Our aerial film crews travel by air to most jobs and need one aircraft that lifts a cinema camera and packs small.
Please design a folding hexacopter camera drone with a stabilised camera mount under it.

1. We need 3,000 a year.
2. It carries our standard camera: 2.4 kg, body 100 × 98 × 98 mm, lens 72 mm across and 98 mm long, 1/4-20 sockets 6 mm deep in top and bottom, 14 V and 40 W. The mount itself should bear cameras up to 4.5 kg.
3. Target mass with the standard camera, ready to fly, is 14.7 kg. Take-off mass may never exceed 15.5 kg.
4. It hovers for 16 minutes with that camera, drawing no more than 2,000 W.
5. Every battery stays below 100 Wh, so that crews can take it into an airliner's cabin.
6. Ready to fly, its rotors sweep a circle of at most 1.9 m, and it stands at most 800 mm high.
7. With landing gear and camera mount taken off, the aircraft folds into a case 600 mm long, wide and high inside.
8. In flight the camera pans without limit and tilts from 40° up to 120° down. The horizon stays level while the aircraft leans 25°, with another 25° of roll on command.
9. In level flight no part of the aircraft shows within 20° above the horizontal, whichever way the camera faces.
10. It survives a 3 g landing on level ground. Standing, it can point the lens straight down with 50 mm to spare.
11. It works outdoors in dry weather, from −10 to 40 °C.
12. One press of a button on the aircraft cuts the power to all rotors.

---

**1. What the limits ask of each rotor, leg and battery**

At 15.5 kg each rotor carries 15.5 × 9.81 / 6 = 25 N. I size the arms for 50 N and seek as much from the motors, to leave thrust for control. A 3 g landing puts 15.5 × 9.81 × 3 / 2 = 228 N on each skid. Hovering takes 2,000 W × 0.27 h = 540 Wh.

**2. The travel case sets the propeller**

Large propellers save power. A 24 inch (610 mm) one would still fit the 1.9 m circle, but its arms would be 77 mm longer and the folded aircraft 613 mm high. I take 21 inch (533 mm). The rotor centres stand 561 mm apart, and the tips pass about 28 mm from each other.

The ideal hovering power is 25.3 N × 6.8 m/s × 6 = 1.03 kW, so battery-to-air efficiency must reach 52%.

Arms that fold sideways lose. Hinged 160 mm from the centre and 450 mm long, their ends would lie 478 mm out when folded square, and the case's corner is at 424 mm. Mine fold down. The blades fold too, on 7 mm pins with friction washers, and spin spreads them.

**3. Thrust closes the hinge**

Full thrust gives 50 N × 415 mm = 21 N m at the hinge. The pin sits low, and a nose on the arm's root bears on the bracket 35 mm above it, with 590 N. With the pin on top, a latch would carry that force. Here a quarter-turn knob carries only the arm's weight, or three times that in a 3 g landing.

The arm is a 28 × 25 mm carbon tube. Its stress at full thrust is 50 × 363 × 14 / 10,997 = 23 MPa. Common carbon of 70 GPa costs less, but the arm would then vibrate at about 56 Hz, within the estimated 53 to 67 Hz of the hovering rotors. I take 140 GPa, which gives 56 × √2 = 79 Hz if only the tube bends. Aluminium of the same size is half as stiff and adds 0.3 kg over six arms.

**4. Two plates carry everything**

Plates 46 mm apart turn the 21 N m into 450 N in each. They are 6061-T6, 3 mm below and 2 mm above. Phenolic laminate weighs half as much but has about a ninth of the stiffness, and the plates would twist between the arms. Trays in the lower plate win back some mass.

**5. Six batteries, because of the airline**

540 Wh in units below 100 Wh needs six. Each has 22.2 V × 4.5 Ah = 99.9 Wh. Three strings of two give 44.4 V and 15 A a string in hover. All six in parallel would double the total current and give four times the heat in the arms' leads.

They slide in radially between the arms. Any battery's button tells a management board to open all six switches.

A temperature sensor lies by the switches on each battery's board. Through the management board it tells the flight controller to ease thrust back towards hover before they overheat, so long climbs slow.

**6. Rotor drive**

A 130 rpm/V outrunner drives each propeller directly. In hover it needs at most 333 W / 333 rad/s = 1.0 N m, at the slowest speed I expect, against 1.1 rated and 1.8 peak. At 50 N that doubles to as much as 2.0 N m, so full thrust isn't shown: measure the torque on a thrust stand, and if it passes 1.8 the motor must grow. Its bell is a fan, which suits dry weather. The speed controller lies in the vented pod below.

**7. Legs that leave the picture**

Fixed legs would stand beside the lens. Mine swing up 72°, which leaves the view clear to about 21° above the horizontal even with the lens 45° up.

- **Landing load.** It reaches the link as 228 N × 186 mm / 28.7 mm = 1,480 N. With the leg down the crank lies past dead centre on a stop, in a bush of its own, so the servo's gears don't feel it.
- **Lifting.** A level leg takes about 0.7 N m at the hip and less than that at the crank. The servo is rated 2 N m, and a spring helps.
- **Leg tube.** The 25 × 22 mm carbon tube sees 89 N × 396 mm × 12.5 / 7,676 = 57 MPa.

**8. Steadying the camera**

Three direct drives turn pan, roll and tilt. Slides balance the camera first: 4.5 kg left 5 mm off balance takes 0.22 N m, of 0.4 rated.

The roll drive carries the overhang. With 5.5 kg at the tilt axis and 3 g, its front bearing sees 162 N × 158 / 21.3 = 1,200 N, of 1,570 N allowed. Bearings spaced as in the other drives would see about 1,900 N, so this drive is 8 mm longer.

The camera tilts 40 + 25 = 65° up and 120 + 25 = 145° down, so that a 25° lean doesn't cut into its range. Fully down, the standard lens passes the roll yoke's clamp by about 8 mm. The hard stops lie 2° past each end; at 5° the lens would touch the clamp first. The gimbal's controller holds the lens to 45° above the horizon, because in level flight at 65° it would have the skids' ends only about 17° above the horizontal.

Four rubber isolators stand between two phenolic plates. The gimbal hangs from the upper one, which is wider than the lower one's opening and cannot drop through if rubber tears.

**9. Leads across moving joints**

Arm leads make a loose turn inside the frame and run through the tube to the pod. An eight-way slip ring crosses the pan axis. The tilt drive's lead passes through the roll drive's hollow shaft, and the video and camera-supply leads hang in loops outside. The gimbal's own 22.8 Wh battery also feeds the camera. Camera and video link use 44 W × 0.27 h = 12 Wh.

**Making**

- Frame plates: routed from sheet and anodised.
- Pods, blades and skid tees (PA6-GF30), bays and the top cover (PC-ABS): injection-moulded. With 18,000 pods a year the moulds earn their place; walls need draft.
- Arm roots, motor bells, propeller hubs and leg sockets: die-cast A380, with fits machined afterwards.
- Hinge brackets and several gimbal clamps: sawn from extrusions and drilled.
- Motor bases, shafts and gimbal drives: turned.
- Retract housings, links and cranks: laser-cut.
- Arms, legs, skids, rails and masts: bought carbon tube, cut to length. The camera cage's tubes are phenolic laminate.
- Frameless motors, bearings, servos, cells, avionics and isolators: bought.

**Assembly and service**

1. Fix brackets, belly units, payload rails and retract units to the lower plate.
2. Fit the boards, then the finished arms and the battery bays.
3. Close with the top plate; add knobs, avionics, cover and masts.
4. Fit legs and springs.
5. Raise the gimbal from below and fix it with four M3 screws.
6. Fit propellers, then slide in the batteries.

An arm comes off with its hinge bolt and plugs, once the top plate is off and the battery bay beside the bolt's head is lifted out.

**Check against the brief**

1. Volume: met for the mouldings, as the longest run, 36,000 battery latches a year, takes one mould 600 hours at a minute each. Assembly time is still to be worked out.
2. Standard camera: met. Its screws reach 4.5 mm into the 6 mm sockets, and 40 W / 14 V = 2.9 A comes from a 4 A socket. The 4.5 kg: the roll bearings bear it by the sum above, but the rear arm, clamps and isolators have yet to be worked out for it at 3 g; in flight it is missed, since the take-off limit leaves room for about 2.65 kg.
3. Mass: estimated at 15.25 kg. The 14.7 kg target is missed by 0.55 kg, partly through the aluminium plates. The estimate leaves 0.25 kg below the 15.5 kg ceiling, too little to call it met before the first aircraft is weighed.
4. Hover time and power: to be tested.
5. Batteries: met, 99.9 Wh.
6. Swept circle 1,650 mm, height 707 mm: met.
7. Folded, about 521 × 450 × 536 mm: met. Taking off legs and gimbal needs hexagon keys and a spanner.
8. Pan endless, tilt +65° to −145°, roll ±60°: the angles are met. A full 25° lean along the view still leaves 40° up or 120° down. Full pan is free only once the legs are up. Drive torque is to be measured: I estimate 0.22 N m needed and perhaps only 0.44 N m peak from the motors, which are listed at 0.7.
9. Clear view: as drawn, about 21° at the skids' ends with the lens 45° up, where the controller holds it, and more with it level. Play in the legs' linkage could use up that 1°, so measure it; holding the lens to the 40° asked for would give about 22°.
10. Landing: to be tested. The leg socket is the weak spot, at an estimated 140 MPa of its 160 MPa yield, with skids free to slide. Lens to ground: met, 76 mm pointing straight down and 70 mm at the lowest point of its swing.
11. Weather: the motors and gimbal drives have no seals, so dry only; temperatures to be tested.
12. One press: provided, to be tested. The gimbal battery has its own switch.

Two more risks remain. One arm with 0.39 kg at its end and 96 N/mm vibrates at about 79 Hz if only its tube bends, above the estimated 53 to 67 Hz of the hovering rotors, but the hinge's give lowers it. Propellers must be balanced, and the first aircraft needs a vibration test. The battery switches should run near 60 °C in hover, but would reach about 150 °C at a steady 39 A. Whether thrust eases in time is untested, and full power is for short bursts.

**Next steps**

The first two hold up the release.

1. Test the temperature at which thrust must ease to spare the battery switches. If it eases too late, the battery boards need switches of lower resistance.
2. Measure an arm's vibration on the frame, as 79 Hz counts the tube alone. If it doesn't clear hover, the hinge must be stiffened too, which the model doesn't have. Hard climbs still cross it, as full thrust turns the rotors √2 times as fast, at 75 to 95 Hz; test it up to full thrust.
3. Ask the buyer whether 15.25 kg will do, as carbon frame plates would save only part of the excess, and whether cameras above 2.65 kg must ever fly.

design.py (build123d, millimetres) builds the pieces and their assembly, and ends with product, the parts list, where each made piece names the folder of its shop programs. Its other words: bodies: what moves as one, the first standing still; joins: how the copies of a body hold; joints: a tree, each at 0 in the pose drawn; stops: copies that meet at the end of a range; loops: pins that close a linkage; springs: their two ends; cables: drawn only; order: each copy with the way it comes from, and how far; show: about six seconds of the product at work; limbs: a latch, tab or flap that bends as part of its piece; yearly: how many are made in a year; spec: the ratings, loads, sizes and flows of such a product; drives: what moves each axis; tools: tool points with their payload; balances: it walks, flies, swims or balances. Part 1 of 5:

FILE: design.py
"""Folding heavy-lift hexacopter with retracting legs and a three-axis camera gimbal. x forward, y left, z up."""

import math
from functools import cache

from build123d import *


# ---------------------------------------------------------------- sizes

DRAFT = 1                      # mouldings
DEEP_DRAFT = 0.5               # deep mouldings and sockets
CAST_DRAFT = 1.5               # die castings
M2_CLEAR, M3_CLEAR, M4_CLEAR = 2.4, 3.4, 4.5
SMALL_PILOT, PILOT = 1.7, 2.3  # for 2.2 and 2.9 tapping screws
BOND = 0.012                   # room a side for retaining compound
PRESS = 0.04                   # interference of a pressed shaft
SQUEEZE = 0.3                  # the gap that a clamp keeps, so that it bears on its tube
SLIT = 1.6                     # sawn through one wall of a tube clamp
BOARD_T, WIRE_HOLE = 1.6, 3
UP, DOWN, FORE, AFT, LEFT, RIGHT = (0, 0, 1), (0, 0, -1), (1, 0, 0), (-1, 0, 0), (0, 1, 0), (0, -1, 0)
SIDES = (1, -1)

# Centre frame. Corner sizes run along an arm, bay sizes along a pack.
ARM_ANGLES = (30, 330, 90, 270, 150, 210)   # the two red front arms, the side arms, the rear arms
PACK_ANGLES = (0, 60, 120, 180, 240, 300)
DECK_Z, PLATE_T, BOTTOM_T, FRAME_GAP = 500, 2, 3, 46
BELLY_Z, PACK_Z, TOP_Z = DECK_Z - BOTTOM_T, DECK_Z + FRAME_GAP / 2, DECK_Z + FRAME_GAP + PLATE_T
EAR_ROOT, EAR_TIP = (144, 35), (161, 25)
NOTCH = (156, 17.5)            # lets the arm fold through the bottom plate
TRAY_FLOOR, TRAY_R, HUB_TRAY = 1.2, 6.5, 80                     # trays in the bottom plate's inner face lighten it; the middle one is a hexagon
SPOKE_HALF, SPOKE_END = 15, 116                                 # between them a spoke of full thickness runs out to each bracket
TRAYS = {(63, 122): (0, 60, 120, 300), (63, 108): (180,), (75, 122): (240,)}     # from and to under each pack; two stop short of a grommet
BRACKET_SCREWS = [(x, s * y) for x, y in ((131, 12.5), (151, 21.5)) for s in SIDES]
CHEEK_IN, CHEEK_OUT, CHEEK_END = 16.3, 18.8, 167
WEB_IN, WEB_OUT = 148.5, 152
LOOM_Z, LOOM_HOLE = 525, 14
KNOB_R, KNOB_NOSE, KNOB_LIFT, KNOB_WAIST, KNOB_H, KNOB_SEAT = 148, 23, 2.5, 10, 19, 12
CATCH_R, CATCH_D, CATCH_H = 16.5, 6, 7.5
GASKET_D, GASKET_BORE, GASKET_T, KNOB_PIN = 12, 5.2, 3, 5
KNOB_TURN, LUG_R, LUG_W, LUG_ARC, LUG_PLAY = 90, 9, 2.7, 14, 0.3      # a curved lug under the knob runs in a slot of the top plate

# Packs and bays
PACK_BACK, PACK_NECK, PACK_SEAM, PACK_FACE = 65, 178, 180, 200
PACK_W, PACK_H, PACK_WALL = 70, 39.6, 1.2      # the cells may swell by 8 % where the shell is narrowest
CAP_W, CAP_H, CAP_WALL = 88, 40, 1.8
LAMPS_Y, BUTTON_Y, BUTTON_D = (-25, -17, -9, -1), 20, 14
PACK_BOARD_X, PACK_BOARD, PACK_SCREW_Y = 190, (80, 32), 35
SWITCH_H, KEY_PLAY, KEY_TRAVEL = 2.5, 0.3, 0.2                  # PTS810 tact switch, and the gap over it
PACK_BOARD_PADS = [(22.5, 11.6), (29, 11.6), (-3, -12.4), (35.5, -9.3)]     # plus in and out, minus in and out
PACK_TAPS, PACK_DATA, CELL_LEAD_Y = (-22, -11.6), (28.5, 0.5), 22
CELLS, GUARD, GUARD_T = (108, 64.6, 32.6), (66.4, 36.4, 2), 2   # an insulating plate covers the cells' tabs
CELL_PAD, CELL_PAD_T, CELL_PAD_FITTED = (62, 30, 2), 3, 2
CELLS_FROM = PACK_BACK + 1.5
CELLS_TO = CELLS_FROM + CELLS[0]
STOP_RIBS_Y, STOP_RIB = (-28, -10, 10, 28), (2, 16.2, 18.6)     # ribs of the cap hold the plate, and so the cells, off the board: width, from and to
PACK_PANELS = [[(159, 28), (159, -28), (95, -28), (139, 28)], [(131, 28), (87, -28), (75, -28), (75, 28)]]     # sunk in the top, beside a diagonal rib
PANEL_DEPTH = 0.3
SWELL_PAD, SWELL_PAD_T = (12, 58, 2), 3                         # foam that centres the cells at their tab end
BAY_BACK, BAY_STEP, BAY_MOUTH, BAY_HALF, BAY_WING, BAY_PLAY = 126, 157, 177.5, 37.5, 50, 0.3
BAY_SCREW, BAY_PEG = (135, 42), (135, 28)
SIDE_TUNNEL = (37.5, 48, 14)   # from, to, half height
PLUG_Y, PLUG_BLADE, PLUG_SCREWS = 41, (1.6, 20), [(40, s * 10.5) for s in SIDES]
SOCKET_BACK, SOCKET_FACE, SOCKET_Y = BAY_STEP + 2, 172, 43.6    # the wall behind the bay's socket, its mouth and its outer side
PACK_RIB, KEY_RIB = 0.2, 3     # ribs that centre the pack, and one that stops it if it is upside down

# Boards and avionics
POWER_BOARD_D, POWER_BOARD_Z, POWER_POST_R = 125, 510, 56
MANAGER_D, MANAGER_POST_R, POST_H = 56, 12, 10
PACK_PADS = [(46, -5.5), (46, 5.5)]                             # plus and minus
XT30_PITCH, ARM_SOCKET_R, ARM_MOUTH_R, ARM_PLUG_R, XT30_AXIS = 5, 33, 46, 55, 2.6    # an arm's XT30 socket: its pins and mouth, the back of its plug and its height
OUTLET_R, OUTLETS = 35, {"left module": 120, "regulator": 180, "right module": 240}     # each with a fuse of its own
MANAGER_SOCKET_R, MANAGER_PORT = 22.5, (0, 14)
POWER_POSTS, MANAGER_POSTS = (60, 180, 300), (30, 150, 270)
CONTROLLER, CONTROLLER_X, PAD_T = (64, 42, 20), -10, 3
IMU, IMU_AT = (34, 27, 15), (60, 17)
MODULE, MODULE_AT = (34, 14, 12), (8, 48)
RADIO, RADIO_X = (68, 48, 20), 98
REGULATOR, REGULATOR_AT = (50, 36, 14), (-72, 30)
LEG_BOX, LEG_BOX_AT = (50, 28, 18), (-43, -85)
WINDOWS, WINDOW_R = [(-58, 0, 18, 44), (32, 0, 12, 44)], 4      # cable windows in the top plate: x, y, length, width
EDGING, EDGING_LIP = 0.8, 1.2                                   # rubber keeps the leads off their edges
BELLY_HOLES = [(0, 0, 16), (52, 0, 10), (-117, 0, 8), (-42, 30, 8), (-43, -52, 8), (0, 64, 8), (0, -64, 8)]
STATUS_X, STATUS_DEPTH, STATUS_W, STATUS_H, STATUS_WALL, STATUS_SCREW = -138, 32, (70, 36), 36, 1.8, (-131, 41.5)
STATUS_BAND, STATUS_WINDOW_Z = (14, 46, 6.5), -18               # the band along its top, which ends in two ears: depth, half width, height
STATUS_LAMP, LAMP_BACK, LAMP_LENS = (27, 30, 8), 2.4, 1.8       # the module stands on the floor, so far behind the face
USB_NOSE, USB_BACK = (7.5, 2.6), 4                              # its micro USB B receptacle ends flush with the underside, so far behind the module's face

# Top cover
COVER_H, COVER_WALL = 38, 1.8
COVER_RIM = [(111, 22), (105, 36), (73, 46), (66, 55), (46, 60), (26, 101), (-24, 101), (-56, 72), (-91, 36)]
COVER_FACETS = [((68, 0), (49, 50), 25), ((49, 50), (-29, 50), 29), ((-29, 50), (-54, 34), 42), ((-54, 34), (-54, 0), 42)]  # crown edge, slope
NOSE_RIM, NOSE_H, NOSE_WINDOW = [(141.5, 18, "R4"), (103, 35.5)], 5.5, [(136.5, 8), (124, 19), (111.5, 19)]     # an apron round the front mast's foot
COVER_SCREWS = [(x, s * y) for x, y in ((0, 95), (-56, 63)) for s in SIDES]

# Masts
MASTS = [(124, 0, 0), (-99, 58, 180), (-99, -58, 180)]          # x, y, the way it folds
MAST_PIVOT, MAST_D, MAST_WALL, KNUCKLE_D, KNUCKLE_H, MAST_SOCKET = 10.2, 5, 1, 8, 26, 14
FOOT_SCREW, FOOT_CHEEK, FOOT_H = (-5.5, 9.5), 7, 20
MAST_LOCK, THUMB_L, LOCK_TURNS = 6, 6, 4    # a thumb screw over the pivot wedges the knuckle: its place, its length, the turns that free the mast
CONE_SEAT, CONE_TIP = 3.4, 0.8              # its 90 degree point lies in a countersink
DISH_Z, DISH_D, DISH_T, RECEIVER_D, RECEIVER_H = 133, 64, 2, 61, 14

# Arms. An arm's sizes run from its fold pin along the tube.
FOLD_R, FOLD_Z, ARM_RISE, ARM_LENGTH, TUBE_LIFT = 160, 507, 8.5, 415, 25
ARM_D, ARM_WALL, ARM_START = 28, 1.5, 14
SLEEVE_D, SLEEVE_FROM, SLEEVE_TO, SLEEVE_SCREWS, SLEEVE_BOSS = 32, 8, 52, (24, 42), 17
POD_D, POD_TOP, POD_SEAM, POD_BOTTOM, POD_DECK = 69, 6, -9, -18, 3.5
SOCKET_D, SOCKET_END, SOCKET_MOUTH, POD_SCREW_X = 32.6, -48, -84, -58
POD_THROAT = [(SOCKET_END, 26, 25, 0), (-40, 25.2, 17.6, 0), (-34.5, 24.6, 9.6, -1.4), (-28, 24, 8.4, -1.4)]     # place, width, height and rise
POD_CLAMP_X, POD_CLAMP_Z, POD_CLAMP_HALF, POD_BOSS = (-79, -69), -18.3, 6.5, 19.5
SOCKET_LOBE, POD_VENTS, POD_VENT_H = 4, [(22, 56), (67, 101), (112, 143)], 2.2     # a lobe at each side of the mouth; slots along the seam, from and to
ESC_D, ESC_Z, ESC_SCREW_R = 63, POD_SEAM, 26
LIMITER_D, LIMITER_FIT, LIMITER_FLANGE = 5, 0.04, (7, 0.8)      # metal bushes in the deck take the motor screws' preload
DECK_VENT_D, DECK_VENT_R = 7, 25.5                              # air holes in the deck, outside each limiter
ESC_SUPPLY, ESC_SIGNAL, ESC_PHASES = [(-21, -6.8), (-21, 6.8)], (-21, 0), [(19, 11.5), (19, 0), (19, -11.5)]
LENS_W, LENS_R = 12, 30.5
ANTENNA_X, ANTENNA_W, ANTENNA_DROP = 180, 16, 95

# 6010 motor, from the pod's deck up
MOTOR_D, MOTOR_H, MOTOR_SCREW_R, LEAD_R = 66, 26, 18, 25
STATOR_D, STATOR_BORE, STATOR_Z, STATOR_H, SLOTS, POLES = 60, 24, 7.5, 10, 24, 28
MOTOR_BEARINGS = {"698": 1.5, "688": 12}
SHAFT_D, SHAFT_COLLAR, FAN_SLOTS = 8, (9, 2), 20

# 21 x 7 inch folding propeller
PROP_D, BLADE_PIVOT, HUB_W, HUB_T, HUB_SCREW_Y = 533, 20, 22, 4.6, 7.5
BLADE_ROOT_D, BLADE_ROOT_T, WASHER_T, HUB_PLATE_T, BLADE_LAND = 21, 4.4, 0.8, 2, 0.9
WASHER_D, BLADE_Z = 16, HUB_T + WASHER_T + BLADE_ROOT_T / 2
BOW_T, BOW_GAP, BOW_PRESS = 0.3, 0.8, 0.2     # a bowed washer, 1.5 high when free, presses the stack with 32 N (23 to 41 N as the stack scatters): 0.08 N m of friction
HUB_H = HUB_T + BLADE_ROOT_T + 2 * WASHER_T + BOW_GAP
BLADE_PIN_D, BLADE_PIN_HEAD = 7, (10, 1.5)                            # a sleeve nut: its screw seats on it, so no preload reaches the blade
BLADE_CUFF, BLADE_CUFF_T = (10, 16, 14), 5.6                          # the oval swelling outboard of the washers: centres and width
BLADE_ROWS = [  # from the pivot: radius, trailing and leading edge across, their heights, thickness
    (3, -8.5, 8.5, 0, 0, 3.8), (9, -8.8, 8.7, 0, 0, 3.8), (16, -12, 9.3, -1.2, 0.6, 3.8), (24, -21, 10.8, -4.6, 1.8, 3.8),
    (33, -31, 12.4, -8.6, 3, 3.7), (44, -36, 13.6, -10.8, 3.8, 3.5), (58, -35, 14, -10.2, 4, 3.3), (78, -31.5, 13.5, -7.8, 4, 3.1),
    (105, -27, 12.6, -5.2, 3.9, 2.8), (140, -21.5, 11.4, -2.6, 3.7, 2.5), (175, -16.5, 10.2, -0.8, 3.4, 2.1),
    (210, -12, 9, 0.5, 3.2, 1.8), (PROP_D / 2 - BLADE_PIVOT, -8, 7.5, 1.4, 3, 1.4)]

# Landing gear, given for the left side. A leg's sizes run down from its pivot.
HIP_Y, HIP_Z, LEG_SPLAY, LEG_LENGTH = 84, 452, 23, 476
LEG_D, LEG_WALL, LEG_START, LEG_SOCKET_END, LEG_BOLT = 25, 1.5, 44, 80, 62
RETRACT_HALF, RETRACT_T, RETRACT_BEND, RETRACT_FROM, RETRACT_TO = 22, 3, 3, 72, 147.5
RETRACT_SCREWS = [(s * 10, y) for y in (82, 112) for s in SIDES]
SERVO_Y, SERVO_Z, SERVO_SCREWS_Y = 140, 483, (115, 126)
CRANK, CRANK_X, CRANK_W, CRANK_T, OVER_CENTRE = 22, -25.5, 16, 5, 4
CRANK_SHAFT_D, CRANK_BUSH_D, BLOCK_T = 10, 12, 5                         # the crank's own bearing
SERVO_HEX, HEX_PLAY, END_FLOAT = 6, 0.15, 0.2                            # the servo's hexagon floats in the crank's shaft
LINK_PIN, LINK_T, LINK_PIN_D, LINK_EYE, SHOULDER = 35, 3, 8, 14, 3.4
LINK_BOSS, LINK_SHOULDER, LINK_THREAD = 15, 12, 11
LEG_BORE, LEG_EAR, LEG_EAR_HALF = LEG_D + 0.05, (-19, -74.5), 7          # the socket is bored and slit, and a screw through two ears on its inner side shuts it
KNEE_CORE, KNEE_FLOOR = (-3, 3, -26, -11, 2.5), -12.5                    # the fork's arm on the link's side is cored from that side
LEG_SAW, LEG_SAW_END = 50, (-34, -68)                                    # the slitting saw, and where its centre stops
SPRING_PIN, COLLAR_AT, COLLAR_D, COLLAR_EYE = (104, 478), 232, 30.5, 19
SKID_D, SKID_WALL, SKID_LENGTH, BUMPER_D, BUMPER_L, BUMPER_END = 18, 1, 540, 28, 36, 6
TEE_HALF, TEE_H, TEE_SEAT, TEE_LEVER, TEE_SLOTS = 32, 52, 19, (-19.5, 46), (30, 40)

# Payload frame
RAIL_Y, RAIL_Z, RAIL_D, RAIL_WALL, RAIL_LENGTH, HANGER_X = 77.5, 435, 12, 2, 276, 120
CROSS_D, CROSS_WALL, CROSS_LIFT = 8, 1, 13
SADDLE_X, SADDLE_TOP, MOUNT_T = 52, 10.5, 2.5
DAMPER_AT, DAMPER_D, DAMPER_H = 46, 18, 18
RAIL_PLATE_Z = RAIL_Z + SADDLE_TOP
GIMBAL_PLATE_Z = RAIL_PLATE_Z + MOUNT_T + DAMPER_H

# Gimbal. Its three drives are measured from the back face
GIMBAL_PAN, PAN_Z, ROLL_Z, ROLL_X, TILT_X = -5, 422, 198, -141, 28
DRIVE_D, DRIVE_H, DRIVE_BACK_R, DRIVE_FRONT_R = 56, 33, 24, 21
DRIVE_REAR, DRIVE_FRONT, DRIVE_STATOR_BORE = 8.7, 22, 29        # where its two 6803 bearings begin
ROLL_STRETCH = 8               # the roll drive carries the camera's overhang, so its bearings stand further apart: 1200 N at 3 g, of 1570 N
ROLL_RANGE = 60                # 25 of commanded roll on top of the aircraft's lean of 25, and 10 for gusts
ROLL_STOP, ROLL_STOP_Z, DOG_D, DOG_R = 65, 17, 3.5, 6.4         # a dog-point screw in a pocket of its shaft stops it at that angle
TILT_RANGE, TILT_OVERRUN = (-145, 65), 2                        # 120 down and 40 up, each with the aircraft's lean of 25; its hard stops lie so far past each end, before the lens meets the yoke's clamp
TILT_PIN_D, TILT_PIN_L, TILT_PIN_R, TILT_PIN_FIT = 4, 8, 14.5, 0.02     # an ISO 2338 dowel in the idler's flange meets a lug on its housing
RING_D, RING_H, RING_FLANGE, RING_SCREW_R, RING_BOSS = 12.4, 18, (24, 2), 9, 3.5       # the slip ring's capsule stands on three bosses in the neck
RING_ROTOR, RING_DOG, DOG_SLOT = 6, (11, 2.4), (3, 2.5)         # its rotor's dog lies loose in a slot across the shaft's end: width and depth
FLANGE_D, FLANGE_Z, ENCODER_Z, ENCODER_D, NECK_EAR_R = 50, 28, 3.3, 17, 34
DRIVER_D, DRIVER_BORE, DRIVER_Z, DRIVER_SCREW_R, DRIVE_LEDGE = 41.6, 18, 7.2, 16.3, 7.5
DRIVER_PORT_R, MOTOR_PORT, BUS_PORT = 14.85, 140, 320           # two plugs, 2 mm high, lie along the board's ring
MOTOR_LEAD_X, BUS_LEAD_X = -17.6, 15.2                          # where their leads leave, well clear of the turning magnet
BEAM_W, BEAM_H, BEAM_BACK, BEAM_FRONT, BOX_WALL, BOX_R = 28, 25, -208, 100, 1.5, 3
BEAM_Z = PAN_Z - DRIVE_H - BEAM_H / 2
BEAM_SLIDE, CAMERA_SLIDE = 18, 20                               # each way, to balance pan and tilt
GIMBAL_BOARD, GIMBAL_BOARD_SCREWS = (6, 99, -11, 11), [(43.8, 7), (94.5, 0)]      # the controller lies in the beam
GIMBAL_BOARD_Z, GIMBAL_INLET_X, GIMBAL_OUTLET_Y = BEAM_Z - BEAM_H / 2 + BOX_WALL + 1.5, 85, -3.7
GIMBAL_OUTLETS = {name: 36.5 + 9.6 * k for k, name in enumerate(("roll", "tilt", "link", "cradle", "pan"))}
BEAM_WINDOW = (31, 91.5, -10.5, 10.5, 3.5)                      # in the beam's roof, over all six sockets and the five fuses
HATCH_ENDS, HATCH_T, HATCH_FOOT, HATCH_SCREWS = (29, 93.5), 1.2, 2.5, [(37, 5.5), (85, 5.5)]      # a channel shuts it; heights from the beam's middle
PAN_HUB_H, CAP_H_DRIVE = 35, 17
YOKE_H, YOKE_T, YOKE_HALF, YOKE_BEND, YOKE_TIP = 28, 14, 130, 42, 16
DRIVE_TIP, DRIVE_BOLT_ANGLE = 24, 20                            # a drive's tube runs so far past the axis, to bear on the base there; two bolts pass through it on the other side
POST_X = ROLL_X - YOKE_T / 2   # the upright rear arm
BEAM_BOLTS, POST_BOLTS, TRANSMITTER_Z, TRANSMITTER_LEAD_Z = (-11, 11), (345, 300), 315, 258
CAGE_FACE = YOKE_HALF - YOKE_T / 2 - DRIVE_H
CAGE_Y, CAGE_D, CAGE_WALL, CAGE_TOP, CAGE_BOTTOM, CAGE_ENDS = 79, 15, 2, 86, -84, (-104, 98)
CAMERA_FLOOR, CAMERA, CAMERA_X, CAMERA_LENS = -46, (100, 98, 98), -26, (72, 98)
CAMERA_Y = -5                  # the camera is set off centre to balance the tilt motor
CAMERA_BASE_HALF, CAMERA_LEVER_Y, CAMERA_LEVER_Z, PLATE_GROOVE = 36, 22, -72, 4
CAMERA_SCREW, CAMERA_SOCKET = 9.5, 6                            # ISO 1222 tripod screw 1/4-20: it stands 4.5 out of plate and stay
CATCH_X, CATCH_Z, CATCH_FLOOR, CATCH_STROKE = -12, -51.5, 16, 4     # a sprung plunger runs in a closed groove of the plate
SENSOR, SENSOR_X, SENSOR_SCREW_Y = (22, 26, 12), -24, 8         # the cradle's inertial unit, inside the camera base
CAGE_SCREW, CAGE_EAR = 11.5, 16                                 # from an upright's axis to its clamp's screw and end
GIMBAL_BATTERY, TRANSMITTER, CONVERTER, VIDEO_PLUG = (70, 48, 38), (76, 27, 22), (20, 11, 44), (15, 9, 22)


# ---------------------------------------------------------------- sketches and features

def polar(r, angle):
    return r * math.cos(math.radians(angle)), r * math.sin(math.radians(angle))


def turned(point, angle):
    (c, s), (x, y) = polar(1, angle), point[:2]
    return (x * c - y * s, x * s + y * c, *point[2:])


def mirrored(half):
    """A whole outline from its half on the +y side."""
    return half + [(p[0], -p[1], *p[2:]) for p in half[::-1] if p[1]]


def across(half):
    """A whole outline from its half on the +x side."""
    return half + [(-p[0], *p[1:]) for p in half[::-1] if p[0]]


def outline(points, corner=None):
    """A closed sketch. A point's third entry breaks its corner: "R2" rounds it, "C0.5" chamfers it."""
    if sum(a[0] * b[1] - a[1] * b[0] for a, b in zip(points, points[1:] + points[:1])) < 0:
        points = points[::-1]
    runs = []
    for before, here, after in zip(points[-1:] + points, points, points[1:] + points[:1]):
        p, how = Vector(*here[:2]), here[2] if len(here) > 2 else corner
        u, v = (Vector(*before[:2]) - p).normalized(), (Vector(*after[:2]) - p).normalized()
        size, half = float(how[1:]) if how else 0, math.radians(u.get_angle(v)) / 2
        if not size:
            runs.append([p])
        elif how[0] == "C":
            runs.append([p + u * size, p + v * size])
        else:
            runs.append([p + u * (size / math.tan(half)), p + (u + v).normalized() * (size / math.sin(half) - size), p + v * (size / math.tan(half))])
    edges = []
    for run, following in zip(runs, runs[1:] + runs[:1]):
        if len(run) > 1:
            edges.append(Edge.make_line(*run) if len(run) == 2 else Edge.make_three_point_arc(*run))
        if (following[0] - run[-1]).length > 1e-6:
            edges.append(Edge.make_line(run[-1], following[0]))
    return Face(Wire(edges))


def rect(x0, x1, y0, y1, r=0):
    return outline([(x0, y0), (x1, y0), (x1, y1), (x0, y1)], f"R{r}")


def centred(length, width, r=0, x=0, y=0):
    return rect(x - length / 2, x + length / 2, y - width / 2, y + width / 2, r)


def disc(d, x=0, y=0):
    return Face(Wire.make_circle(d / 2, Plane((x, y, 0))))


def hexagon(flats):
    return outline([polar(flats / math.sqrt(3), 60 * k) for k in range(6)])


def prism(sketch, z0, z1, draft=0, on=Plane.XY):
    """The sketch from z0 to z1, narrowing toward z1 by the draft."""
    rise = Vector(0, 0, abs(z1 - z0))
    solid = Solid.extrude_taper(sketch, rise, draft) if draft else Solid.extrude(sketch, rise)
    return on.location * Pos(0, 0, z0) * (solid if z1 > z0 else solid.mirror(Plane.XY))


def pad(sketch, z0, z1, draft=0, on=Plane.XY):
    add(prism(sketch, z0, z1, draft, on))


def pocket(sketch, z0, z1, draft=0, on=Plane.XY):
    add(prism(sketch, z0, z1, draft, on), mode=Mode.SUBTRACT)


def pad_both(sketch, half, draft, on=Plane.XY, mode=Mode.ADD):
    """Drafted both ways from the parting plane."""
    add(prism(sketch, 0, half, draft, on).fuse(prism(sketch, 0, -half, draft, on)), mode=mode)


def spun(profile, on=Plane.XY):
    """A profile of (radius, height) revolved about the plane's normal."""
    return on.location * Solid.revolve(Plane.XZ.location * outline(profile), 360, Axis.Z)


def turn(profile, on=Plane.XY, mode=Mode.ADD):
    add(spun(profile, on), mode=mode)


def hole(at, along, d, depth, ream=False, sink=0):
    return {"at": at, "along": along, "d": d, "depth": depth, "ream": ream, "sink": sink}


PITCH = {2: 0.4, 2.5: 0.45, 3: 0.5, 4: 0.7, 5: 0.8, 6: 1}


def tapped(at, along, m, depth):
    return {"at": at, "along": along, "d": m - PITCH[m], "depth": depth + 4 * PITCH[m], "tap": m, "tap_depth": depth}


def drill(holes):
    """Drilled, reamed, countersunk and tapped holes, each with its 118 degree point."""
    cutters = []
    for h in holes:
        r, thread, length = h["d"] / 2, h.get("tap", 0) / 2, h.get("tap_depth", 0)
        sink = h.get("sink", 0) / 2
        mouth = [(thread, -0.5), (thread, length), (r, length)] if thread else [(sink + 0.5, -0.5), (r, sink - r)] if sink else [(r, -0.5)]
        cutters.append(spun([(0, -0.5), *mouth, (r, h["depth"]), (0, h["depth"] + 0.6 * r)], Plane(h["at"], z_dir=h["along"])))
    add(cutters, mode=Mode.SUBTRACT)


def clamp_screw(at, along, m, width, thread=None):
    """Across a slit clamp: clear through the near ear, tapped in the far one."""
    ear = (width - SLIT) / 2
    return [hole(at, along, {3: M3_CLEAR, 4: M4_CLEAR}[m], ear), tapped(tuple(Vector(at) + Vector(along) * ear), along, m, thread or width - ear + 2 * PITCH[m])]


def slot(x0, x1, width, y=0):
    """Round-ended, between two centres."""
    return rect(x0 - width / 2, x1 + width / 2, y - width / 2, y + width / 2, width / 2)


def arc_slot(r, start, end, width):
    return SlotArc(Edge.make_three_point_arc(*[polar(r, a) for a in (start, (start + end) / 2, end)]), width, mode=Mode.PRIVATE).face()


def plate(sketch, thickness, cutouts=(), holes=()):
    with BuildPart() as part:
        extrude(sketch, thickness, dir=UP)
        if cutouts:
            extrude(list(cutouts), thickness, dir=UP, mode=Mode.SUBTRACT)
        if holes:
            drill(holes)
    return part.part


def tube(d, wall, length, holes=()):
    return plate(disc(d), length, [disc(d - 2 * wall)], holes)


def turning(profile, holes=()):
    with BuildPart() as part:
        turn(profile)
        if holes:
            drill(holes)
    return part.part


def drilled(blank, holes):
    with BuildPart() as part:
        add(blank)
        drill(holes)
    return part.part


SIDE = Plane((0, 0, 0), x_dir=(1, 0, 0), z_dir=(0, -1, 0))   # sketch in x and z
END = Plane.YZ                                                # sketch in y and z


# ---------------------------------------------------------------- centre frame

def round_frame(points, angles):
    return [turned(p, a) for a in angles for p in points]


def both_sides(point):
    return [(point[0], s * point[1]) for s in SIDES]


def four_corners(x, y):
    return [(a * x, b * y) for a in SIDES for b in SIDES]


def frame_outline(notched):
    ear = [(*EAR_ROOT, "R4"), (*EAR_TIP, "R3")]
    if notched:
        ear += [(EAR_TIP[0], NOTCH[1], "R1"), (*NOTCH, "R1.2")]
    return outline(round_frame(mirrored(ear)[::-1], sorted(ARM_ANGLES)))


FOOT_SCREWS = [(x + u, y + v) for x, y, way in MASTS for u, v in round_frame(both_sides(FOOT_SCREW), [way])]
CLINCH_HOLE = 4.2
TOP_PLATE_HOLES = {
    M3_CLEAR: round_frame(BRACKET_SCREWS, ARM_ANGLES) + round_frame(both_sides(BAY_SCREW), PACK_ANGLES) + FOOT_SCREWS,
    CLINCH_HOLE: COVER_SCREWS, KNOB_PIN + 0.1: round_frame([(KNOB_R, 0)], ARM_ANGLES)}
LUG, LUG_OVERRUN = arc_slot(LUG_R, -LUG_ARC, LUG_ARC, LUG_W), LUG_ARC - math.degrees(LUG_PLAY / LUG_R)
KNOB_SLOT = arc_slot(LUG_R, -LUG_OVERRUN, KNOB_TURN + LUG_OVERRUN, LUG_W + 2 * LUG_PLAY)     # it touches the lug at its ends only
TOP_PLATE_WINDOWS = [centred(length, width, WINDOW_R, x, y) for x, y, length, width in WINDOWS] + [Rot(0, 0, a) * Pos(KNOB_R, 0) * KNOB_SLOT for a in ARM_ANGLES]
BOTTOM_PLATE_HOLES = {
    M3_CLEAR: round_frame(BRACKET_SCREWS, ARM_ANGLES) + round_frame(RETRACT_SCREWS, (0, 180)) + four_corners(HANGER_X, RAIL_Y)
    + [polar(POWER_POST_R, a) for a in POWER_POSTS],
    CLINCH_HOLE: both_sides(STATUS_SCREW), 4.1: round_frame(both_sides(BAY_PEG), PACK_ANGLES)}
BOTTOM_PLATE_WINDOWS = [disc(d, x, y) for x, y, d in BELLY_HOLES]


def tray(start, end):
    """The corners of a tray between two spokes, along a pack."""
    between = ARM_ANGLES[0]
    heel, (shoulder, half) = turned((0, -SPOKE_HALF), between), turned((SPOKE_END, -SPOKE_HALF), between)
    slope = math.tan(math.radians(between))
    side = [(x, heel[1] + (x - heel[0]) * slope) for x in (start, min(end, shoulder))]
    return mirrored(side + ([(end, half - (end - shoulder) / slope)] if end > shoulder + TRAY_R else []))


BOTTOM_PLATE_TRAYS = [([polar(HUB_TRAY / math.sqrt(3), a) for a in sorted(ARM_ANGLES)], (0,)), *[(tray(*span), angles) for span, angles in TRAYS.items()]]


def discs(holes):
    return [disc(d, *p) for d, spots in holes.items() for p in spots]


@cache
def make_top_plate():
    return plate(frame_outline(False), PLATE_T, discs(TOP_PLATE_HOLES) + TOP_PLATE_WINDOWS)


@cache
def make_bottom_plate():
    with BuildPart() as part:
        add(plate(frame_outline(True), BOTTOM_T, discs(BOTTOM_PLATE_HOLES) + BOTTOM_PLATE_WINDOWS))
        for corners, angles in BOTTOM_PLATE_TRAYS:
            for angle in angles:
                pocket(outline(round_frame(corners, [angle]), f"R{TRAY_R}"), BOTTOM_T, TRAY_FLOOR)
    return part.part


BRACKET_SECTION = outline(mirrored([
    (KNOB_R - 4, 4, "R3"), (WEB_IN, 4, "R1"), (WEB_IN, CHEEK_IN, "R1"), (135, CHEEK_IN, "R1"), (135, 8.5, "R3"), (127, 8.5, "R3"),
    (127, CHEEK_OUT, "R2"), (147, CHEEK_OUT, "R1"), (147, 25.5, "R3"), (155, 25.5, "R3"), (155, CHEEK_OUT, "R0.5"),
    (CHEEK_END, CHEEK_OUT, "R1"), (CHEEK_END, CHEEK_IN, "R0.5"), (WEB_OUT, CHEEK_IN, "R0.5")]))
BRACKET_HOLES = [
    hole((KNOB_R - 4, 0, LOOM_Z - DECK_Z), FORE, LOOM_HOLE, 10),
    *[hole((141, CHEEK_OUT, z), RIGHT, 8, 2 * CHEEK_OUT + 1) for z in (13, 33)],
    hole((FOLD_R, CHEEK_OUT, FOLD_Z - DECK_Z), RIGHT, 4.1, 2 * CHEEK_OUT + 1, ream=True),
    tapped((KNOB_R, 0, FRAME_GAP), DOWN, 4, 7.5),
    *[tapped((x, y, z), way, 3, 7.5) for x, y in BRACKET_SCREWS for z, way in ((0, UP), (FRAME_GAP, DOWN))]]


@cache
def make_hinge_bracket():
    return plate(BRACKET_SECTION, FRAME_GAP, holes=BRACKET_HOLES)


def knob_groove():
    """The arc through which the arm's catch passes as the knob turns."""
    inner, outer = CATCH_R - CATCH_D / 2 - 0.5, CATCH_R + CATCH_D / 2
    return spun([(inner - 0.1, KNOB_LIFT - 1), (outer + 0.12, KNOB_LIFT - 1), (outer, CATCH_H + 0.7), (inner, CATCH_H + 0.7)])


@cache
def make_lock_knob():
    with BuildPart() as part:
        pad(outline(mirrored([(-6.6, 6.3, "R5"), (KNOB_NOSE, 9.2, "R2.5")])), KNOB_WAIST, KNOB_LIFT, DRAFT)
        pad(outline(mirrored([(-15, 4.7, "R2"), (KNOB_NOSE, 7.5, "R2")])), KNOB_WAIST, KNOB_H, DRAFT)
        add(knob_groove(), mode=Mode.SUBTRACT)
        pocket(outline(mirrored([(-13.2, 3), (-5.8, 3.6)]), "R0.8"), KNOB_H, KNOB_WAIST + 1.8, DRAFT)
        pocket(outline(mirrored([(5.8, 4.2), (11.2, 4.7)]), "R0.8"), KNOB_H, KNOB_LIFT + 2, DRAFT)
        pocket(outline(mirrored([(13.2, 4.8), (21.2, 5.4)]), "R0.8"), KNOB_H, KNOB_WAIST + 0.5, DRAFT)
        pocket(disc(8.7), KNOB_H, KNOB_SEAT, DRAFT)
        pocket(disc(KNOB_PIN + 0.4), KNOB_SEAT, KNOB_LIFT, DEEP_DRAFT)
        pad(LUG, KNOB_LIFT, -1.6, DEEP_DRAFT)
        # finger flutes
        for x in range(-11, 21, 4):
            for s in SIDES:
                pocket(disc(4.6, x, s * (7.6 + 0.074 * x)), KNOB_H, KNOB_WAIST + 2, 3)
    return part.part


@cache
def make_knob_gasket():
    return plate(disc(GASKET_D), GASKET_T, [disc(GASKET_BORE)])


@cache
def bay_tunnels():
    """The way for the pack, and beside it the ways for its plug and latches."""
    y0, y1, half = SIDE_TUNNEL
    with BuildPart() as part:
        pad(centred(PACK_W + 2 * BAY_PLAY, PACK_H + 2 * BAY_PLAY, 3), PACK_NECK, BAY_BACK - 2, DEEP_DRAFT, END)
        for rib in (centred(2, FRAME_GAP, 0, -22), centred(2, FRAME_GAP, 0, 22), centred(2 * BAY_HALF, 2)):
            pocket(rib, PACK_NECK, BAY_BACK - 2, 0, END)
        pad(centred(PACK_W + 2 * (BAY_PLAY - PACK_RIB), PACK_H + 2 * (BAY_PLAY - PACK_RIB), 3), PACK_NECK, BAY_BACK - 2, DEEP_DRAFT, END)
        # on the left a wall with a window carries the socket
        pad(rect(y0, y1 + 0.2, -half, half, 1), PACK_NECK, SOCKET_BACK, DEEP_DRAFT, END)
        pad(rect(SOCKET_Y + 0.2, y1 + 0.03, 0.2 - half, half - 0.2, 0.8), SOCKET_BACK, BAY_STEP - 2, DEEP_DRAFT, END)
        for window in (centred(4, 14, 1, PLUG_Y - 0.5), *[disc(M2_CLEAR, *p) for p in PLUG_SCREWS]):
            pad(window, SOCKET_BACK, BAY_STEP - 2, 0, END)
        # on the right a rib stands where the plug of a reversed pack would go
        keyed = [(-y1 - 0.2, half, "R1"), (-y0, half, "R1"), (-y0, KEY_RIB / 2, "R0.5"), (-SOCKET_Y, KEY_RIB / 2, "R0.5")]
        pad(outline(mirrored(keyed)), PACK_NECK, BAY_STEP - 2, DEEP_DRAFT, END)
    return part.part.solids()


@cache
def make_battery_bay():
    top = FRAME_GAP / 2
    with BuildPart() as part:
        pad(outline(mirrored([(BAY_BACK, BAY_HALF), (BAY_STEP, BAY_HALF), (BAY_STEP, BAY_WING + 0.3), (BAY_MOUTH, BAY_WING + 0.3)])), top, -top, 0.6)
        pad(outline(mirrored([(BAY_BACK + 3, BAY_HALF - 1), (146, BAY_HALF + 3), (BAY_STEP + 1, BAY_WING - 1)])), top, top - 2.5)
        with Locations(*both_sides(BAY_SCREW)):
            pad(disc(7), top, top - 10, DRAFT)
        pad(centred(2, 2 * BAY_SCREW[1], 0, BAY_SCREW[0]), top, top - 9, DRAFT)
        add(bay_tunnels(), mode=Mode.SUBTRACT)
        # ribs on the part that shows, lightening under the plates
        with Locations(*[(x, y) for x in (147.5, 153, 158.5, 164, 169.5) for y in (-22.5, 22.5)]):
            pocket(centred(4.2, 23), top, top - 1.2)
        pad(centred(9.7, 10, 0, 161.25, 29), top - 1.2, top)
        with Locations(*[(x, s * 42) for x in (161.2, 169.5) for s in SIDES]):
            pocket(centred(4.6, 12), top, top - 7, DRAFT)
        pocket(centred(26.2, 19.4, 0, 158.5), top, top - 0.8)
        pocket(centred(2.4, 96, 0, 174.3), top, top - 1.2)
        pocket(rect(BAY_BACK + 2.5, 143, -33, 33, 1), top, top - 1.4)
        pocket(rect(141, BAY_MOUTH - 3, -33, 33, 2), -top, -top + 1.2)
        with Locations(*both_sides((167.3, 42.6))):
            pocket(centred(16, 10.6, 1), -top, -top + 7, DRAFT)
        with Locations(*both_sides(BAY_PEG)):
            pad(disc(4), -top, -top - 1.8)
        with Locations(*both_sides(BAY_SCREW)):
            pocket(disc(PILOT), top, top - 8.5)
    return part.part


def facet(a, b, slope, height):
    """The plane of a roof facet which falls away from the crown's edge a-b."""
    along = (Vector(*b) - Vector(*a)).normalized()
    normal = Vector(along.Y, -along.X) * math.sin(math.radians(slope)) + Vector(UP) * math.cos(math.radians(slope))
    return Plane((*a, height), z_dir=normal)


@cache
def cover_body(wall=0):
    rim = outline(mirrored(COVER_RIM), "R4")
    with BuildPart() as part:
        pad(Face(rim.outer_wire().offset_2d(-wall)) if wall else rim, 0, COVER_H - wall, 2)
        for a, b, slope in COVER_FACETS:
            for roof in {facet(a, b, slope, COVER_H), facet((b[0], -b[1]), (a[0], -a[1]), slope, COVER_H)}:
                split(bisect_by=roof.offset(-wall), keep=Keep.BOTTOM)
    return part.part


@cache
def cover_room():
    with BuildPart() as part:
        add(cover_body(COVER_WALL))
        with Locations(*COVER_SCREWS):
            pocket(disc(10.6), COVER_H, 0, DRAFT)
    return part.part


@cache
def nose_room():
    with BuildPart() as part:
        pad(Face(outline(mirrored(NOSE_RIM)).outer_wire().offset_2d(-COVER_WALL)), 0, NOSE_H - COVER_WALL, 2)
        add(cover_body(), mode=Mode.SUBTRACT)
    return part.part


@cache
def make_top_cover():
    with BuildPart() as part:
        pad(outline(mirrored(NOSE_RIM)), 0, NOSE_H, 2)
        pocket(outline(mirrored(NOSE_WINDOW), "R1.5"), NOSE_H, 0, DRAFT)
        with Locations(*[(NOSE_RIM[0][0], 4 * k) for k in range(-2, 3)]):
            pocket(centred(6, 2), NOSE_H, 1.8, DRAFT)
        add(cover_body())
        add([cover_room(), nose_room()], mode=Mode.SUBTRACT)
        with Locations(*COVER_SCREWS):
            pocket(disc(7.6), COVER_H, 2, DRAFT)
            pocket(disc(M3_CLEAR), 2, 0)
        with Locations(*[(-71, 5.5 * k) for k in range(-3, 4)]):
            pocket(centred(24, 3.4, 1.2), COVER_H, 6, DRAFT)
        add(cover_notches(), mode=Mode.SUBTRACT)
    return part.part


def cover_notches():
    """Side vents, and the ways out for the masts' leads."""
    vents = [Pos(x, s * (60 - (x - 46) / 4)) * Rot(0, 0, -14 * s) * prism(centred(2.4, 7), -1, 19, DRAFT) for x in (50, 54.5, 59, 63.5) for s in SIDES]
    leads = [prism(centred(8, 4.4, 0, x, y), -1, 4.5, DRAFT) for x, y in ((110, 16), (-87, 39), (-87, -39))]
    return vents + leads


STATUS_WINDOW = prism(centred(17, 15, 2, 0, STATUS_WINDOW_Z), STATUS_X - 2, STATUS_X + 4, DRAFT, END)
STATUS_FRAME = prism(centred(26, 22, 2.5, 0, STATUS_WINDOW_Z), STATUS_X - 30, STATUS_X + 0.9, 0, END)
LAMP_X, LAMP_FOOT = STATUS_X + LAMP_BACK, STATUS_WALL - STATUS_H


@cache
def status_body(wall=0):
    with BuildPart() as part:
        rows = ((0, STATUS_W[0], 0), (-STATUS_H + wall, STATUS_W[1] + wall, 0.6))
        loft([Pos(0, 0, z) * rect(STATUS_X + wall + lean, STATUS_X + STATUS_DEPTH - wall - lean, -w / 2 + wall, w / 2 - wall, 4 - wall) for z, w, lean in rows], ruled=True)
    return part.part


@cache
def status_ear_rooms():
    depth, half, height = STATUS_BAND
    with BuildPart() as part:
        for x, y in both_sides(STATUS_SCREW):
            pad(rect(STATUS_X + 1.2, STATUS_X + depth - STATUS_WALL, math.copysign(STATUS_W[0] / 2, y), math.copysign(half - STATUS_WALL, y), 0.5), 0, STATUS_WALL - height, DRAFT)
            pocket(disc(6.4, x, y), -height, 0, DRAFT)
    return part.part.solids()

@cache
def make_status_panel():
    (depth, half, height), (wide, thick) = STATUS_BAND, USB_NOSE
    with BuildPart() as part:
        add(status_body())
        pad(rect(STATUS_X - 0.6, STATUS_X + depth, -half, half, 2), 0, -height, DRAFT)
        add([status_body(STATUS_WALL), STATUS_WINDOW, STATUS_FRAME, *status_ear_rooms()], mode=Mode.SUBTRACT)
        # the port is as much longer than the receptacle as the lens slides into its window
        pocket(rect(LAMP_X + USB_BACK - thick / 2 - 0.2, LAMP_X + USB_BACK + thick / 2 + LAMP_LENS, -wide / 2 - 0.3, wide / 2 + 0.3, 0.5), -STATUS_H, LAMP_FOOT + 0.2)
        with Locations(*both_sides(STATUS_SCREW)):
            pocket(disc(M3_CLEAR), 0, -height, DEEP_DRAFT)
    return part.part


def board(sketch, holes, d, wires=()):
    return plate(sketch, BOARD_T, discs({d: holes, WIRE_HOLE: wires}))


POWER_BOARD_HOLES = [polar(POWER_POST_R, a) for a in POWER_POSTS] + [polar(MANAGER_POST_R, a) for a in MANAGER_POSTS]
MANAGER_HOLES = POWER_BOARD_HOLES[3:]


@cache
def make_power_board():
    return board(disc(POWER_BOARD_D), POWER_BOARD_HOLES, 3.2, round_frame(PACK_PADS, PACK_ANGLES))


@cache
def make_management_board():
    return board(disc(MANAGER_D), MANAGER_HOLES, 3.2)


CONTROLLER_PAD, IMU_PAD = (CONTROLLER[0] - 4, CONTROLLER[1] - 4, 3), (IMU[0] - 4, IMU[1] - 4, 3)


@cache
def make_controller_pad():
    return plate(centred(*CONTROLLER_PAD), PAD_T)


@cache
def make_imu_pad():
    return plate(centred(*IMU_PAD), PAD_T)


# ---------------------------------------------------------------- masts

FOOT_HOLES = [hole((0, FOOT_CHEEK + 0.3, MAST_PIVOT), RIGHT, 3.1, 2 * FOOT_CHEEK + 1), *[tapped((x, y, 0), UP, 3, 6.5) for x, y in both_sides(FOOT_SCREW)],
              *[tapped((0, s * FOOT_CHEEK, MAST_PIVOT + MAST_LOCK), (0, -s, 0), 3, 4) for s in SIDES]]


@cache
def mast_foot_casting():
    with BuildPart() as part:
        pad(outline(mirrored([(-9.5, 13.5, "R3"), (-1.5, 13.5, "R3"), (11, 6, "R2")])), 0, 5.5, CAST_DRAFT)
        pad(rect(-7.5, 6, -FOOT_CHEEK - 0.1, FOOT_CHEEK + 0.1, 1.5), 0, FOOT_H, DEEP_DRAFT)
        pocket(rect(-KNUCKLE_D / 2 - 0.12, 12, -KNUCKLE_D / 2 - 0.12, KNUCKLE_D / 2 + 0.12), FOOT_H, MAST_PIVOT - KNUCKLE_D / 2 - 0.1, DEEP_DRAFT)
    return part.part


@cache
def make_mast_foot():
    return drilled(mast_foot_casting(), FOOT_HOLES)


KNUCKLE_PROFILE = [(0, -KNUCKLE_D / 2), (KNUCKLE_D / 2, -KNUCKLE_D / 2, "R3.9"), (KNUCKLE_D / 2, KNUCKLE_H, "C0.5"), (0, KNUCKLE_H)]
KNUCKLE_HOLES = [hole((0, KNUCKLE_D / 2, 0), RIGHT, 3.1, KNUCKLE_D + 1), hole((0, 0, KNUCKLE_H), DOWN, MAST_D + 0.1, MAST_SOCKET),
                 *[hole((0, s * KNUCKLE_D / 2, MAST_LOCK), (0, -s, 0), 1.6, 2.5, sink=CONE_SEAT) for s in SIDES]]
MAST_FROM = KNUCKLE_H - MAST_SOCKET
MAST_LENGTH = DISH_Z - MAST_FROM


@cache
def make_mast_knuckle():
    return turning(KNUCKLE_PROFILE, KNUCKLE_HOLES)


@cache
def make_mast():
    return tube(MAST_D, MAST_WALL, MAST_LENGTH)


@cache
def make_receiver_dish():
    r, bore = DISH_D / 2, MAST_D / 2 + 0.05
    with BuildPart() as part:
        turn([(0, 0), (bore, 0), (bore + 0.1, -11), (4, -11), (4.3, 0, "R1"), (r - 0.1, 0, "R1"), (r, DISH_T + 3), (r - 1.2, DISH_T + 3), (r - 1.3, DISH_T), (0, DISH_T)])
        pad(centred(4, 7, 1, r + 1), DISH_T + 3, 0, DRAFT)
        with PolarLocations(19.5, 6, 30):
            pocket(disc(15), 0, DISH_T)
    return part.part


# ---------------------------------------------------------------- packs

PLUG_PILOT = (4, 15, 1, PLUG_Y - 1)     # length, width, corner, place
PACK_TOP = Plane(Pos(PACK_NECK, 0, PACK_H / 2) * Rot(0, -DEEP_DRAFT, 0) * Pos(-PACK_NECK, 0, 0))     # the shell's drafted top face


@cache
def make_pack_shell():
    with BuildPart() as part:
        pad(centred(PACK_W, PACK_H, 3), PACK_NECK, PACK_BACK, DEEP_DRAFT, END)
        pad(centred(CAP_W, CAP_H, 3), PACK_NECK, PACK_SEAM, 0, END)
        pocket(centred(PACK_W - 2 * PACK_WALL, PACK_H - 2 * PACK_WALL, 2), PACK_SEAM, CELLS_FROM, DEEP_DRAFT, END)
        for panel in PACK_PANELS:
            pocket(outline(panel, "R3"), -PANEL_DEPTH, 1, 0, PACK_TOP)
        for window in (centred(*PLUG_PILOT), *[disc(M2_CLEAR, *p) for p in PLUG_SCREWS]):
            pocket(window, PACK_SEAM, PACK_NECK, 0, END)
    return part.part


@cache
def make_pack_cap():
    inside, (width, low, high) = PACK_FACE - CAP_WALL, STOP_RIB
    with BuildPart() as part:
        pad(centred(CAP_W, CAP_H, 3), PACK_SEAM, PACK_FACE, DEEP_DRAFT, END)
        chamfer(part.faces().sort_by(Axis.X)[-1].edges(), 1)
        pocket(centred(CAP_W - 2 * CAP_WALL, CAP_H - 2 * CAP_WALL, 1.5), PACK_SEAM, inside, DEEP_DRAFT, END)
        for s in SIDES:
            pad(disc(5, s * PACK_SCREW_Y), inside, PACK_BOARD_X + BOARD_T, DRAFT, END)
            pocket(disc(SMALL_PILOT, s * PACK_SCREW_Y), PACK_BOARD_X, inside, 0, END)
            for y in STOP_RIBS_Y:
                pad(rect(y - width / 2, y + width / 2, s * low, s * high), inside, CELLS_TO + CELL_PAD_FITTED + GUARD_T, DEEP_DRAFT, END)
        for y in LAMPS_Y:
            pocket(centred(2, 10, 0.8, y), inside, PACK_FACE, 0, END)
        pocket(disc(BUTTON_D + 0.5, BUTTON_Y), inside, PACK_FACE, 0, END)
    return part.part


@cache
def make_pack_key():
    """Four light pipes, and the button on a springy tongue."""
    inside, plunger = PACK_FACE - CAP_WALL, PACK_FACE - (PACK_BOARD_X + BOARD_T + SWITCH_H + KEY_PLAY)
    with BuildPart() as part:
        pad(rect(LAMPS_Y[0] - 4, LAMPS_Y[-1] + 4, -7, 7, 1), inside - 1.5, inside, 0, END)
        pad(rect(LAMPS_Y[-1], BUTTON_Y, -2.5, 2.5), inside - 1.5, inside - 0.2, 0, END)
        for y in LAMPS_Y:
            pad(centred(1.7, 9.7, 0.7, y), inside, PACK_FACE, 0, END)
        face = Plane((PACK_FACE, BUTTON_Y, 0), z_dir=FORE)
        turn([(0, 0), (2.2, 0), (2.6, -0.4), (4, -0.4), (4.4, 0), (BUTTON_D / 2, 0, "C0.3"), (BUTTON_D / 2, -3), (1.3, -3), (1.2, -plunger), (0, -plunger)], face)
    return part.part


LATCH_IN, LATCH_OUT, LATCH_HALF, LATCH_ROOT = 45.9, 47.7, 12, 194       # a pinch of 20 N on the ribs frees the hook


@cache
def make_pack_latch():
    hook = BAY_STEP + 0.1
    with BuildPart() as part:
        pad_both(outline([
            (198.5, CAP_W / 2 - 0.12), (LATCH_ROOT, CAP_W / 2 - 0.12), (LATCH_ROOT, LATCH_IN), (hook - 6, LATCH_IN), (hook - 6, LATCH_OUT - 0.6), (hook - 1, SIDE_TUNNEL[1] + 1.3),
            (hook, SIDE_TUNNEL[1] + 1.3), (hook, LATCH_OUT), (196.5, LATCH_OUT), (198.5, LATCH_IN + 0.5)]), LATCH_HALF, 0)
        with Locations(*[(PACK_SEAM + 2 * k, LATCH_OUT + 0.3) for k in range(5)]):
            pad(centred(1.1, 1.4), -LATCH_HALF, LATCH_HALF)
        pad_both(rect(hook - 8, 201, -LATCH_HALF, LATCH_HALF), 6, DRAFT, SIDE.offset(-LATCH_IN), Mode.INTERSECT)
    return part.part


PACK_BOARD_HOLES = [(s * PACK_SCREW_Y, 0) for s in SIDES]
CELL_LEAD_HOLES = {8: [(s * CELL_LEAD_Y, 0) for s in SIDES]}


@cache
def make_pack_board():
    return board(centred(*PACK_BOARD, 2), PACK_BOARD_HOLES, 2.4, PACK_BOARD_PADS)


@cache
def make_cell_pad():
    return plate(centred(*CELL_PAD), CELL_PAD_T, discs(CELL_LEAD_HOLES))


@cache
def make_swell_pad():
    return plate(centred(*SWELL_PAD), SWELL_PAD_T)


@cache
def make_guard_plate():
    return plate(centred(*GUARD), GUARD_T, discs(CELL_LEAD_HOLES))


# ---------------------------------------------------------------- arms

def on_arm(r, z):
    """A point of the frame, in the sizes of a raised arm."""
    return turned((r - FOLD_R, z - FOLD_Z), -ARM_RISE)


TUBE_AXIS = Plane((0, 0, TUBE_LIFT), z_dir=FORE)
SLEEVE_BORE = spun([(0, SLEEVE_FROM - 2), (9.6, SLEEVE_FROM - 2), (10, ARM_START), (ARM_D / 2 + 0.05, ARM_START), (ARM_D / 2 + 0.4, SLEEVE_TO + 1), (0, SLEEVE_TO + 1)], TUBE_AXIS)
SLEEVE_HOLES = [hole((0, SLEEVE_D / 2, 0), RIGHT, 4.1, SLEEVE_D + 1, ream=True),
                *[tapped((x, s * SLEEVE_BOSS, TUBE_LIFT), (0, -s, 0), 2.5, 4.5) for x in SLEEVE_SCREWS for s in SIDES]]


def sleeve_gap(top):
    """The room between the sleeve's two cheeks."""
    return prism(rect(-12, SLEEVE_TO - 1, -11.6, 11.6), -12, top, CAST_DRAFT)


@cache
def root_sleeve_casting():
    half = SLEEVE_D / 2
    catch = Plane(SIDE.from_local_coords(on_arm(KNOB_R + CATCH_R, TOP_Z)), z_dir=SIDE.from_local_coords(polar(1, 90 - ARM_RISE)))
    with BuildPart() as part:
        pad(disc(SLEEVE_D), SLEEVE_FROM, SLEEVE_TO, 0, TUBE_AXIS)
        pad_both(rect(SLEEVE_FROM, SLEEVE_TO + 2, 0, 2 * TUBE_LIFT), half + 1, CAST_DRAFT, SIDE, Mode.INTERSECT)
        cheeks = outline([(-5.6, -7.65, "R5"), (14, -2.15, "R6"), (SLEEVE_TO - 4, 15, "R2"), (SLEEVE_TO - 4, 22), (SLEEVE_FROM + 0.3, 22), (SLEEVE_FROM + 0.3, 12, "R2"), (-5.6, 4.5, "R4")])
        add([prism(cheeks, 0, s * half, CAST_DRAFT, SIDE) - sleeve_gap(TUBE_LIFT) for s in SIDES])
        add([prism(disc(6, x, TUBE_LIFT), s * ARM_D / 2, s * SLEEVE_BOSS, CAST_DRAFT, SIDE) for x in SLEEVE_SCREWS for s in SIDES])
        # the nose that bears on the bracket under thrust, and the catch for the knob
        pad_both(outline([on_arm(*p) for p in ((WEB_OUT, 539), (167, 539), (167, 545.6), (FOLD_R, 545.6), (WEB_OUT, 544.5))]), 9, DRAFT, SIDE)
        turn([(0, -2), (CATCH_D / 2, -2), (CATCH_D / 2, CATCH_H, "C0.6"), (0, CATCH_H)], catch)
        add(SLEEVE_BORE, mode=Mode.SUBTRACT)
    return part.part


@cache
def make_root_sleeve():
    return drilled(root_sleeve_casting(), SLEEVE_HOLES)


ARM_TUBE_LENGTH = ARM_LENGTH + SOCKET_END - ARM_START
ARM_TUBE_HOLES = [*[hole((0, ARM_D / 2, x - ARM_START), RIGHT, 2.6, ARM_D + 1) for x in SLEEVE_SCREWS],
                  hole((-ARM_D / 2, 0, ARM_LENGTH + POD_SCREW_X - ARM_START), FORE, 2.4, 4)]


@cache
def make_arm_tube():
    return tube(ARM_D, ARM_WALL, ARM_TUBE_LENGTH, ARM_TUBE_HOLES)


SOCKET_TIP = SOCKET_MOUTH - SOCKET_LOBE


def oval(x, width, height, z=0):
    return Face(Wire([Edge.make_ellipse(width / 2, height / 2, Plane((x, 0, z), x_dir=LEFT, z_dir=FORE))]))


@cache
def pod_bore():
    """The tube's socket, and the throat through which the leads pass. Its roof dips under the motor's seat, which keeps the deck's thickness."""
    with BuildPart() as part:
        pad(disc(ARM_D - 0.3), SOCKET_TIP - 1, SOCKET_END, DEEP_DRAFT, END)
        loft([oval(*section) for section in POD_THROAT], ruled=True)
    return part.part


POD_ROOM = prism(disc(POD_D - 4.4), POD_SEAM, POD_DECK, DRAFT)
POD_SLOTS = [arc_slot(POD_D / 2 - 1.1, s * start, s * end, 4) for start, end in POD_VENTS for s in SIDES]
ESC_SCREWS = [polar(ESC_SCREW_R, 45 + 90 * k) for k in range(4)]
MOTOR_SCREWS = [polar(MOTOR_SCREW_R, 90 * k) for k in range(4)]
MOTOR_VENTS = [polar(LEAD_R, a) for a in (0, 90, 180, 270)]
POD_HOLES = [hole((SOCKET_TIP, 0, 0), FORE, ARM_D + 0.1, SOCKET_END - SOCKET_TIP),
             *[hole((x, POD_CLAMP_HALF + 0.5, POD_CLAMP_Z), RIGHT, SMALL_PILOT, 2 * POD_CLAMP_HALF + 1.5) for x in POD_CLAMP_X],
             *[hole((x, POD_CLAMP_HALF + 0.5, POD_CLAMP_Z), RIGHT, 2.4, POD_CLAMP_HALF) for x in POD_CLAMP_X],
             *[hole((x, y, POD_TOP), DOWN, LIMITER_D, POD_TOP - POD_DECK + 2, ream=True) for x, y in MOTOR_SCREWS]]
